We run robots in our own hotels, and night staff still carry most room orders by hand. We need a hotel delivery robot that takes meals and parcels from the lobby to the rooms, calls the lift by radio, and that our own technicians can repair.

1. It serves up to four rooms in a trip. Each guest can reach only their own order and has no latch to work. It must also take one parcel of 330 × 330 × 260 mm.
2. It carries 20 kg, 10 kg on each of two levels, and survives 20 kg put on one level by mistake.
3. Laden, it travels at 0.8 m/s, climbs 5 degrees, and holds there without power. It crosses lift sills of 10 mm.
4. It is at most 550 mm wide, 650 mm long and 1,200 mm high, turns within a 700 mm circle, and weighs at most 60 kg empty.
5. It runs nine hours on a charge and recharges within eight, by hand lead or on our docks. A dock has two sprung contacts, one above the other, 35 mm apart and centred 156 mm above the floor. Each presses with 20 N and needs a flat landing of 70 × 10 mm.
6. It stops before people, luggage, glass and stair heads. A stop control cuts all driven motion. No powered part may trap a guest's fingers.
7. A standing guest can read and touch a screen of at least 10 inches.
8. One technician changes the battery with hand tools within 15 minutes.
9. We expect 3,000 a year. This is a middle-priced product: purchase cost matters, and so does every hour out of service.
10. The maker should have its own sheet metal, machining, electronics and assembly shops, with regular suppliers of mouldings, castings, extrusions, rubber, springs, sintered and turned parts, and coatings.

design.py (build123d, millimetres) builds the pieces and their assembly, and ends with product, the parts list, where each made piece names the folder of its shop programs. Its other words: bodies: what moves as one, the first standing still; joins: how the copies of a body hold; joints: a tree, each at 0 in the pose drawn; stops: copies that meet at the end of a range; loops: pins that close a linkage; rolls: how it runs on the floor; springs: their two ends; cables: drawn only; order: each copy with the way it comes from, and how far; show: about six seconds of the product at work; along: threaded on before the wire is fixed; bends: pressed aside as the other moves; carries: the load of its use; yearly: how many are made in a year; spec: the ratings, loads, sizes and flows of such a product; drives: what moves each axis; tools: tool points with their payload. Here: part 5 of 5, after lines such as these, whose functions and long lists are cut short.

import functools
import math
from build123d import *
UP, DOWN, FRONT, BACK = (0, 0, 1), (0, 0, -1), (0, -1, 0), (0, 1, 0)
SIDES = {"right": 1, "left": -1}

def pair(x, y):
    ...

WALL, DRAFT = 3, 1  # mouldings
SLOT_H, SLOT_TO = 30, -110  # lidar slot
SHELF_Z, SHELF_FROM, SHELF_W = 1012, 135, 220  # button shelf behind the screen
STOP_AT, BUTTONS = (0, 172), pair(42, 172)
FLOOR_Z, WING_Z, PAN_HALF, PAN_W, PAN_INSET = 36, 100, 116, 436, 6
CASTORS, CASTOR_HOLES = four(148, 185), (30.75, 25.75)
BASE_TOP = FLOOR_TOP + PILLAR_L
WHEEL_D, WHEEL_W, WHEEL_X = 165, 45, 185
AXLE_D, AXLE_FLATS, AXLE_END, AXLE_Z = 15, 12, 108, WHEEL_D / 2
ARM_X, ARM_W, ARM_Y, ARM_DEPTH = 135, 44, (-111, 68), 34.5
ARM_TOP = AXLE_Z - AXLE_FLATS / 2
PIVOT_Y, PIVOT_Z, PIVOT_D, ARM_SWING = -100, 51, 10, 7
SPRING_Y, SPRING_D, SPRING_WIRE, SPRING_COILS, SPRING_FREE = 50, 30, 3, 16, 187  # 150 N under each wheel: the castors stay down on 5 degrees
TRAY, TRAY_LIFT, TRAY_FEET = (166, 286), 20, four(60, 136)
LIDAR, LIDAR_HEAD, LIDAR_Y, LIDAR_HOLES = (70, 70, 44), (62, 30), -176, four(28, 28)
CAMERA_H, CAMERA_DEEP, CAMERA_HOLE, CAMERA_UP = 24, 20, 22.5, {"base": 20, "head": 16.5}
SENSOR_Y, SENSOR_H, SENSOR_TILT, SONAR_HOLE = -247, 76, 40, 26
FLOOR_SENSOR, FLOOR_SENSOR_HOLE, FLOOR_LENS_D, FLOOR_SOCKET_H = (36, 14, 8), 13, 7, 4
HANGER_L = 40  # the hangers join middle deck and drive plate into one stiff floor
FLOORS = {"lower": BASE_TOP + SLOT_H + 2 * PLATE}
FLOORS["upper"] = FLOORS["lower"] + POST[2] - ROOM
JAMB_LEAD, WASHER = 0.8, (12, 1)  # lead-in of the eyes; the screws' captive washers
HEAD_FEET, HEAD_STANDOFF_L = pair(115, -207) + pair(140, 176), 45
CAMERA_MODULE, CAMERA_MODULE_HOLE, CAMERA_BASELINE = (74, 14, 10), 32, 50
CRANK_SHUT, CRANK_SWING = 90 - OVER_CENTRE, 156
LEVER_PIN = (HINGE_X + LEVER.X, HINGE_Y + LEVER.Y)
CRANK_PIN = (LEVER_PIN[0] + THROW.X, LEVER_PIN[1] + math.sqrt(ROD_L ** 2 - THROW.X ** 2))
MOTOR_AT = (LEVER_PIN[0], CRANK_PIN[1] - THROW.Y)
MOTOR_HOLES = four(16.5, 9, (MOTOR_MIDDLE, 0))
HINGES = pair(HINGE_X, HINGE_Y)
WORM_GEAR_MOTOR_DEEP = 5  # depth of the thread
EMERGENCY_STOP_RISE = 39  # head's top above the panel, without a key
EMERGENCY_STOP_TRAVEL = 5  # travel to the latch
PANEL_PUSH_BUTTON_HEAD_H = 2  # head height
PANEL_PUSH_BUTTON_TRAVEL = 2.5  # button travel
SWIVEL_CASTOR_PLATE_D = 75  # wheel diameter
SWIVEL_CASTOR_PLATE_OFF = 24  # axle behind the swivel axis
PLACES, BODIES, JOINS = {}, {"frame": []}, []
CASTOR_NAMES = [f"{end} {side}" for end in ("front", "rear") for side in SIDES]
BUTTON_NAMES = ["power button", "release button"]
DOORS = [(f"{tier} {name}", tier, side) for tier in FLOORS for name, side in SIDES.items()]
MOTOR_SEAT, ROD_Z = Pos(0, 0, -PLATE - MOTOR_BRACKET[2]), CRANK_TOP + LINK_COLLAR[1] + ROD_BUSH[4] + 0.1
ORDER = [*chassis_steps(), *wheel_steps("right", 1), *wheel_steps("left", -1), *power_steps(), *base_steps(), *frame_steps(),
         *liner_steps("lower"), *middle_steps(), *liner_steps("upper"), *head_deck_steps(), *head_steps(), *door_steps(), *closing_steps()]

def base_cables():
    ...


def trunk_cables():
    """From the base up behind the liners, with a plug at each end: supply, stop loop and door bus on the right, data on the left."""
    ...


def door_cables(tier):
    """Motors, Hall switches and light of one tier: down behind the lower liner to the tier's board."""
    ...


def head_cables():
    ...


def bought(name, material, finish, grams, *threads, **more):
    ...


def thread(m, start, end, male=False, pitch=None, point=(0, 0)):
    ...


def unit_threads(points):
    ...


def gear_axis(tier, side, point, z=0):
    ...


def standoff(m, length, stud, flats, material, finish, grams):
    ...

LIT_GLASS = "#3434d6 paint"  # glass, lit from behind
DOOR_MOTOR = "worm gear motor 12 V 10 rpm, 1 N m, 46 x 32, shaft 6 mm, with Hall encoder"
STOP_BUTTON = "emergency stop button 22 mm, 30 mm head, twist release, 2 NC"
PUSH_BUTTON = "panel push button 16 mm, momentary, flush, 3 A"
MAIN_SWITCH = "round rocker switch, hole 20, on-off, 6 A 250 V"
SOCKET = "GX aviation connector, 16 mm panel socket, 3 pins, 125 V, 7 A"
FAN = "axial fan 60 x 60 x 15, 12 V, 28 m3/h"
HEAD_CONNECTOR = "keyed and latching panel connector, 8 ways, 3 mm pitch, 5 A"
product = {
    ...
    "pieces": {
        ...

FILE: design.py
        "Door gearbox": bought(DOOR_MOTOR, "zinc alloy", "zinc alloy", 95, *[thread(3, 0, -WORM_GEAR_MOTOR_DEEP, point=p) for p in MOTOR_HOLES]),
        "Door motor": bought(DOOR_MOTOR, "nickel steel", "nickel", 52),
        "Door encoder": bought(DOOR_MOTOR, "pa6", "black plastic", 5),
        "Door motor shaft": bought(DOOR_MOTOR, "steel", "steel", 8.6),
        "Hall switch": bought("Hall effect position sensor 5 V, flange mount, 8 x 8", "pa6", "black plastic", 1.5),
        "Battery": bought("lithium-ion battery pack 48 V 15 Ah, with protection board, 20 A fuse and thermistor", "lithium cells in a PVC case", "blue plastic", 4500),
        "Battery plug": bought("blind-mate battery connector, panel plug, 2 poles, 60 V 30 A, floats 1.5 mm", "pa66", "black plastic", 12),
        "Servo driver": bought("two-channel hub servo driver 48 V, 2 x 15 A, RS-485", "aluminium", "black paint", 430),
        "Navigation computer": bought("embedded navigation computer 12 V 12 W", "aluminium", "dark grey paint", 520),
        "Inertial unit": bought("six-axis inertial sensor module 5 V", "aluminium", "red paint", 20),
        "Lidar": bought("2D lidar sensor 12 V 3 W, 25 m", "aluminium", "black paint", 260, *unit_threads(LIDAR_HOLES)),
        "Base camera": bought("stereo depth camera, USB 5 V 2 W, baseline 124", "aluminium", "black paint", 130, *unit_threads(pair(CAMERA_HOLE, 0))),
        "Head camera": bought("stereo depth camera module, USB 5 V 2 W, baseline 50, field 90 x 65 degrees", "aluminium", "black paint", 25,
                              *unit_threads(pair(CAMERA_MODULE_HOLE, 0))),
        "Sonar": bought("ultrasonic range sensor 5 V, 40 kHz", "pa6", "black plastic", 16, *unit_threads(pair(SONAR_HOLE, 0))),
        "Floor sensor": bought("infrared time-of-flight cliff sensor 5 V, 2 m, beam of 2 degrees, 100 Hz, switching output", "ABS", "black plastic", 5,
                               *unit_threads(pair(FLOOR_SENSOR_HOLE, 0))),
        "Contact strip": bought("self-adhesive safety edge switch 24 x 3.5, with 8k2 end resistor", "rubber EPDM", "black rubber", 45),
        "Touchscreen": bought("touch display 11.6 inch 1080p, 12 V 5 W", "glass", LIT_GLASS, 560),
        "Screen computer": bought("Android single-board computer with audio amplifier, 12 V 6 W", "FR4", "green plastic", 170),
        "Wi-Fi radio": bought("Wi-Fi module 2.4 and 5 GHz with antenna, USB 5 V 1 W", "ABS", "black plastic", 50),
        "4G radio": bought("4G modem module with antenna, USB 5 V 2 W", "ABS", "black plastic", 50),
        "Lift radio": bought("LoRa radio module with antenna, USB 5 V 0.5 W", "ABS", "black plastic", 50),
        "Speaker": bought("loudspeaker 52 x 52 x 32, 4 ohm, 5 W", "zinc steel", "black paint", 105),
        "Bay light": bought("self-adhesive LED strip 12 V 1 W, 200 long", "PC", "white plastic", 6),
        "Head socket": bought(HEAD_CONNECTOR, "pa66", "black plastic", 2),
        "Head plug": bought(HEAD_CONNECTOR, "pa66", "black plastic", 2),
        "Stop button body": bought(STOP_BUTTON, "pa6", "black plastic", 14, thread(22, -13, -0.5, True, 1.5)),
        "Stop button head": bought(STOP_BUTTON, "pa6", "red plastic", 9),
        "Stop button nut": bought(STOP_BUTTON, "pa6", "grey plastic", 4, thread(22, -8, -2, False, 1.5)),
        "Stop button contacts": bought(STOP_BUTTON, "pa6", "grey plastic", 28),
        "Push button body": bought(PUSH_BUTTON, "stainless steel 304", "stainless steel", 13.7, thread(16, 0, -15, True, 1)),
        "Push button cap": bought(PUSH_BUTTON, "stainless steel 304", "stainless steel", 2.3),
        "Push button nut": bought(PUSH_BUTTON, "nickel brass", "nickel", 2.4, thread(16, -2, -5, False, 1)),
        "Main switch body": bought(MAIN_SWITCH, "pa6", "black plastic", 6),
        "Main switch rocker": bought(MAIN_SWITCH, "pc", "black plastic", 2.5),
        "Charging socket shell": bought(SOCKET, "zinc alloy, nickel plated", "nickel", 9.6, thread(16, 0, 11.5, True, 1)),
        "Charging socket insert": bought(SOCKET, "phenolic", "black plastic", 1.2),
        "Charging socket pins": bought(SOCKET, "brass, silver plated", "brass", 1.36),
        "Charging socket nut": bought(SOCKET, "brass, nickel plated", "nickel", 1.4, thread(16, 2, 4, False, 1)),
        "Fan frame": bought(FAN, "pbt, glass-filled", "black plastic", 24.4),
        "Fan rotor": bought(FAN, "pbt, glass-filled, on a steel ring magnet", "dark grey plastic", 16.8),
        "Fan leads": bought(FAN, "copper wire in pvc", "red and black plastic", 0.17),
        "Pivot bush": bought("flanged plain bush 10 x 12 x 10, flange 18, plastic", "filled pa6", "dark grey plastic", 0.7),
        "Hinge bush": bought("flanged sintered bush 6 x 10 x 6, flange 14 x 2", "sintered bronze", "bronze", 3),
        "Rod bush": bought("flanged plain bush 6 x 8 x 6, flange 12, plastic", "filled pa6", "dark grey plastic", 0.3),
        "Crank bush": bought("flanged plain bush 16 x 18 x 6, flange 24, plastic", "filled pa6", "dark grey plastic", 0.8),
        "Tolerance ring": bought("tolerance ring 10 x 11.5 x 10, torque limiter of 2 N m", "stainless spring steel", "stainless steel", 0.8),
        "Crank circlip": bought("shaft circlip DIN 471 10 x 1, groove 9.6 x 1.1", "spring steel", "blackened spring steel", 0.43, flexible=True),
        "Door pin": bought("headed hinge pin 6 x 11.5, grooved for an E-clip", "stainless steel", "stainless steel", 3.2),
        "Grommet": bought("nylon snap-in grommet for a 20 mm hole, 3 mm panel", "pa6", "black plastic", 0.8, flexible=True),
        "Ring terminal": bought("bare ring terminal 2.5 mm2, M4", "copper", "tin", 1.2),
        "Spring pin": bought("slotted spring pin ISO 8752 3 x 16, heavy duty, 6.32 kN", "spring steel", "oiled spring steel", 0.53, flexible=True),
        "Dowel": {"bought": "ISO2338 4x12"},
        "Diamond pin": bought("diamond locating pin DIN 6321 C, head 6 g6 x 7, shank 4 n6 x 6", "hardened steel", "ground steel", 1.4),
        "Gap spacer": standoff(6, SLOT_H, 14, 13, "steel", "blackened steel", 35),
        "Tray standoff": standoff(4, TRAY_LIFT, 8, 7, "brass", "brass", 7),
        "Head standoff": standoff(4, HEAD_STANDOFF_L, 6, 7, "brass", "brass", 17),
        "Hanger standoff": bought("hexagon standoff M4 x 40, female-female, 7 across flats, brass", "brass", "brass", 12.5, thread(4, 0, 10), thread(4, HANGER_L, HANGER_L - 10)),
        "Screw M3x6": {"bought": "ISO7380 M3x6"},
        "Screw M3x8": {"bought": "ISO7380 M3x8"},
        "Screw M3x20": {"bought": "ISO7380 M3x20"},
        "Screw M4x8": {"bought": "ISO7380 M4x8"},
        "Screw M4x10": {"bought": "ISO7380 M4x10", "finish": "blackened steel"},
        "Screw M4x12": {"bought": "ISO7380 M4x12"},
        "Screw M4x16": {"bought": "ISO7380 M4x16"},
        "Screw M5x16": {"bought": "ISO7380 M5x16"},
        "Screw M6x12": {"bought": "ISO7380 M6x12"},
        "Screw M6x16": {"bought": "ISO7380 M6x16"},
        "Screw M8x16": {"bought": "ISO7380 M8x16"},
        "Washer screw M4x12": bought("button head socket screw M4 x 12 with captive washer 12 x 1", "steel", "blackened steel", 2.3, thread(4, 0, WASHER[1] - 12, True)),
        "Stop screw": {"bought": "ISO4762 M5x8"},
        "Set screw M4x5": {"bought": "ISO4026 M4x5"},
        "Tapping screw 3.5x9.5": {"bought": "TAPPING 3.5x9.5", "finish": "blackened steel"},
        "Tapping screw 3.5x13": {"bought": "TAPPING 3.5x13", "finish": "blackened steel"},
        "Clinch nut M3": {"bought": "CLINCH M3"},
        "Clinch nut M4": {"bought": "CLINCH M4"},
        "Clinch nut M5": {"bought": "CLINCH M5"},
        "Clinch nut M6": {"bought": "CLINCH M6"},
        "Clinch standoff": {"bought": "STANDOFF M3x8"},
        "Clinch stud": {"bought": "STUD M4x12"},
        "Insert M4": {"bought": "INSERT M4x8"},
        "Nut M4": {"bought": "ISO4032 M4"},
        "Lock nut M4": {"bought": "ISO10511 M4"},
        "Lock nut M8": {"bought": "ISO7040 M8"},
        "Cable clip": bought("nylon P-clip 6 mm, 10 wide, M4, black", "pa6", "black plastic", 0.65, flexible=True),
        "Cable tie": bought("cable tie 3.6 x 140, nylon, 180 N", "pa66", "white plastic", 0.71, flexible=True),
        "E-clip": {"bought": "DIN6799 8"},
        "Door clip": {"bought": "DIN6799 5"},
        "Magnet": {"bought": "MAGNET 6x3"},
    },
    "bodies": BODIES,
    # "glue" is self-adhesive tape, except on the magnets (retaining compound); machine screws without a lock nut have a locking patch
    "joins": JOINS,
    "joints": [
        *[{"name": f"{name} suspension", "type": "hinge", "on": "frame", "moves": f"{name} arm", "at": [side * ARM_X, PIVOT_Y, PIVOT_Z],
           "axis": [1, 0, 0], "range": [-ARM_SWING, ARM_SWING]} for name, side in SIDES.items()],
        *[{"name": f"{name} wheel", "type": "hinge", "on": f"{name} arm", "moves": f"{name} wheel", "at": [side * WHEEL_X, 0, AXLE_Z],
           "axis": [1, 0, 0]} for name, side in SIDES.items()],
        *[{"name": f"{name} swivel", "type": "hinge", "on": "frame", "moves": f"{name} fork", "at": [x, y, WING_Z], "axis": list(UP)}
          for name, (x, y) in zip(CASTOR_NAMES, CASTORS)],
        *[{"name": f"{name} castor", "type": "hinge", "on": f"{name} fork", "moves": f"{name} castor", "at": [x, y + SWIVEL_CASTOR_PLATE_OFF, SWIVEL_CASTOR_PLATE_D / 2],
           "axis": [1, 0, 0]} for name, (x, y) in zip(CASTOR_NAMES, CASTORS)],
        *[{"name": f"{name} crank", "type": "hinge", "on": "frame", "moves": f"{name} crank", **gear_axis(tier, side, MOTOR_AT), "range": [0, CRANK_SWING]}
          for name, tier, side in DOORS],
        *[{"name": f"{name} rod", "type": "hinge", "on": f"{name} crank", "moves": f"{name} rod", **gear_axis(tier, side, CRANK_PIN, ROD_Z)}
          for name, tier, side in DOORS],
        *[{"name": f"{name} door", "type": "hinge", "on": "frame", "moves": f"{name} door", **gear_axis(tier, side, HINGES[0])}
          for name, tier, side in DOORS],
        {"name": "stop button", "type": "slide", "on": "frame", "moves": "stop button", "at": [*STOP_AT, SHELF_Z + EMERGENCY_STOP_RISE],
         "axis": list(DOWN), "range": [0, EMERGENCY_STOP_TRAVEL]},
        *[{"name": name, "type": "slide", "on": "frame", "moves": name, "at": [*point, SHELF_Z + PANEL_PUSH_BUTTON_HEAD_H],
           "axis": list(DOWN), "range": [0, PANEL_PUSH_BUTTON_TRAVEL]} for name, point in zip(BUTTON_NAMES, BUTTONS)],
    ],
    "loops": [{"between": [f"{name} rod", f"{name} door"], **gear_axis(tier, side, LEVER_PIN, ROD_Z)} for name, tier, side in DOORS],
    "stops": [
        *[{"joint": f"{name} suspension", "at": -ARM_SWING, "between": [f"Suspension arm-{k}", f"Buffer rubber-{k}"]} for k, name in enumerate(SIDES, 1)],
        *[{"joint": f"{name} suspension", "at": ARM_SWING, "between": [f"Bump rubber-{k}", f"Spring guide-{k}"]} for k, name in enumerate(SIDES, 1)],
        *[{"joint": f"{name} crank", "at": angle, "between": [f"Door crank-{k}", f"Stop screw-{2 * k - 1 + end}"]}
          for k, (name, tier, side) in enumerate(DOORS, 1) for end, angle in enumerate((0, CRANK_SWING))],
    ],
    "bends": [[f"Door seal-{k}", "Lower deck-1" if tier == "lower" else "Middle deck-1"] for k, (name, tier, side) in enumerate(DOORS, 1)],
    "springs": [{"copy": f"Suspension spring-{k}", "from": [f"{name} arm", [side * ARM_X, SPRING_Y, ARM_TOP]], "to": ["frame", [side * ARM_X, SPRING_Y, BASE_TOP]]}
                for k, (name, side) in enumerate(SIDES.items(), 1)],
    "drives": [
        # The driver ramps at 1 m/s2, which keeps the castors down; 5 degrees of slope ask 2.4 N m of each brake
        *[{"joint": f"{name} wheel", "by": [f"Hub motor stator-{k}", f"Hub motor rotor-{k}"], "rated": 6.5, "peak": 13, "speed": 556, "brake": True}
          for k, name in enumerate(SIDES, 1)],
        *[{"joint": f"{name} crank", "by": [f"Door gearbox-{k}", f"Door motor shaft-{k}"], "rated": 1, "peak": 1.5, "speed": 60}
          for k, (name, tier, side) in enumerate(DOORS, 1)],
    ],
    "rolls": {"along": list(FRONT), "wheels": [*[[f"{name} wheel", f"Hub motor tyre-{k}"] for k, name in enumerate(SIDES, 1)],
                                               *[[f"{name} castor", f"Castor wheel-{k}"] for k, name in enumerate(CASTOR_NAMES, 1)]]},
    "tools": [{"on": f"Bay liner-{k}", "at": [0, 0, floor + WALL], "payload_kg": 10} for k, floor in enumerate(FLOORS.values(), 1)],
    "carries": [{"on": ["Bay liner-1"], "newtons": 200}, {"on": ["Bay liner-2"], "newtons": 200}],
    # Rails
    #   48 V, 12 A peak: battery with its own 20 A fuse, plug in the tray, 15 A fuse on the power board.
    #     Dock strips and hand socket charge it at 2.5 A, each through a diode;
    #     the pack's protection board reads its thermistor and ends the charge. The dock's voltage is measured ahead of its diode.
    #     The main switch carries only the converter's enable signal: off, it drops the 12 V rail, both relays and the brakes.
    #     A plated screw hole of the power board ties ground to tray and chassis.
    #   48 V drives, 8 A peak: main relay on the power board, servo driver. It closes once a 50 ohm PTC has charged the link, whose voltage
    #     is read back; into a shorted link the PTC shuts itself off, and the relay stays open.
    #   48 V brakes, 0.2 A: 1 A fuse and two transistors in series on the power board, one held on by the stop loop and one by the motion board.
    #   12 V, 5 A: converter on the power board; navigation computer with lidar, screen computer with display, fan, motion and door boards.
    #   12 V door motors, 2 A peak: stop relay on the power board, and a core of its own in the door bus.
    #   5 V: regulators on the motion and door boards for their sensors; USB from the computers for cameras and radios.
    # Loads and inputs
    #   Stop button: its first channel feeds both relays and the brake switch, so that it cuts all six drives and lets the brakes fall;
    #     its second is the servo driver's enable, which the motion board reads. The release button lifts the brakes while it is held.
    #   The hand charger's plug grounds the socket's third pin, which holds the main relay open and the brakes on.
    #   Hub motors with Hall sensors and encoders: servo driver, one hybrid cable each, whose brake pair goes on to the power board.
    #   Door motors (limited to 0.5 A, 1.5 N m) with encoders, Hall switches and bay light: the tier's door board, on a five-core bus
    #     from the motion board. A leaf reopens when its current rises or its encoder slows before the crank is home.
    #     After a slip the Hall switches find the crank again.
    #   Four sonars, four floor sensors, contact strip, inertial unit and power button: motion board. A floor sensor with no echo
    #     within 0.6 m stops travel toward its end.
    #   Lidar and both cameras: navigation computer. Display, speakers and radios: screen computer, linked by Ethernet up the trunk.
    "cables": [*base_cables(), *trunk_cables(), *door_cables("lower"), *door_cables("upper"), *head_cables()],
    # Service: with the robot on a stand, the battery comes down on its cover after four screws. The hatch opens on both door boards.
    # The front base cover comes off by four screws in the lidar slot, the rear one likewise once the rear shell is off; that opens
    # the base's boards and fuse. Without power, a door is opened by turning its crank by hand from behind the rear shell.
    "order": ORDER,
    "show": [
        {"move": {"roll": 600}, "seconds": 1.6},
        {"move": {"upper right crank": CRANK_SWING, "upper left crank": CRANK_SWING}, "seconds": 2.6},
        {"move": {"upper right crank": 0, "upper left crank": 0, "lower right crank": CRANK_SWING, "lower left crank": CRANK_SWING}, "seconds": 2.6},
        {"move": {"lower right crank": 0, "lower left crank": 0}, "seconds": 2.6},
    ],
    "spec": {"size": [459, 550, 1080], "grams": 48000, "volts": 48, "watts": 62, "run_hours": 9},
}
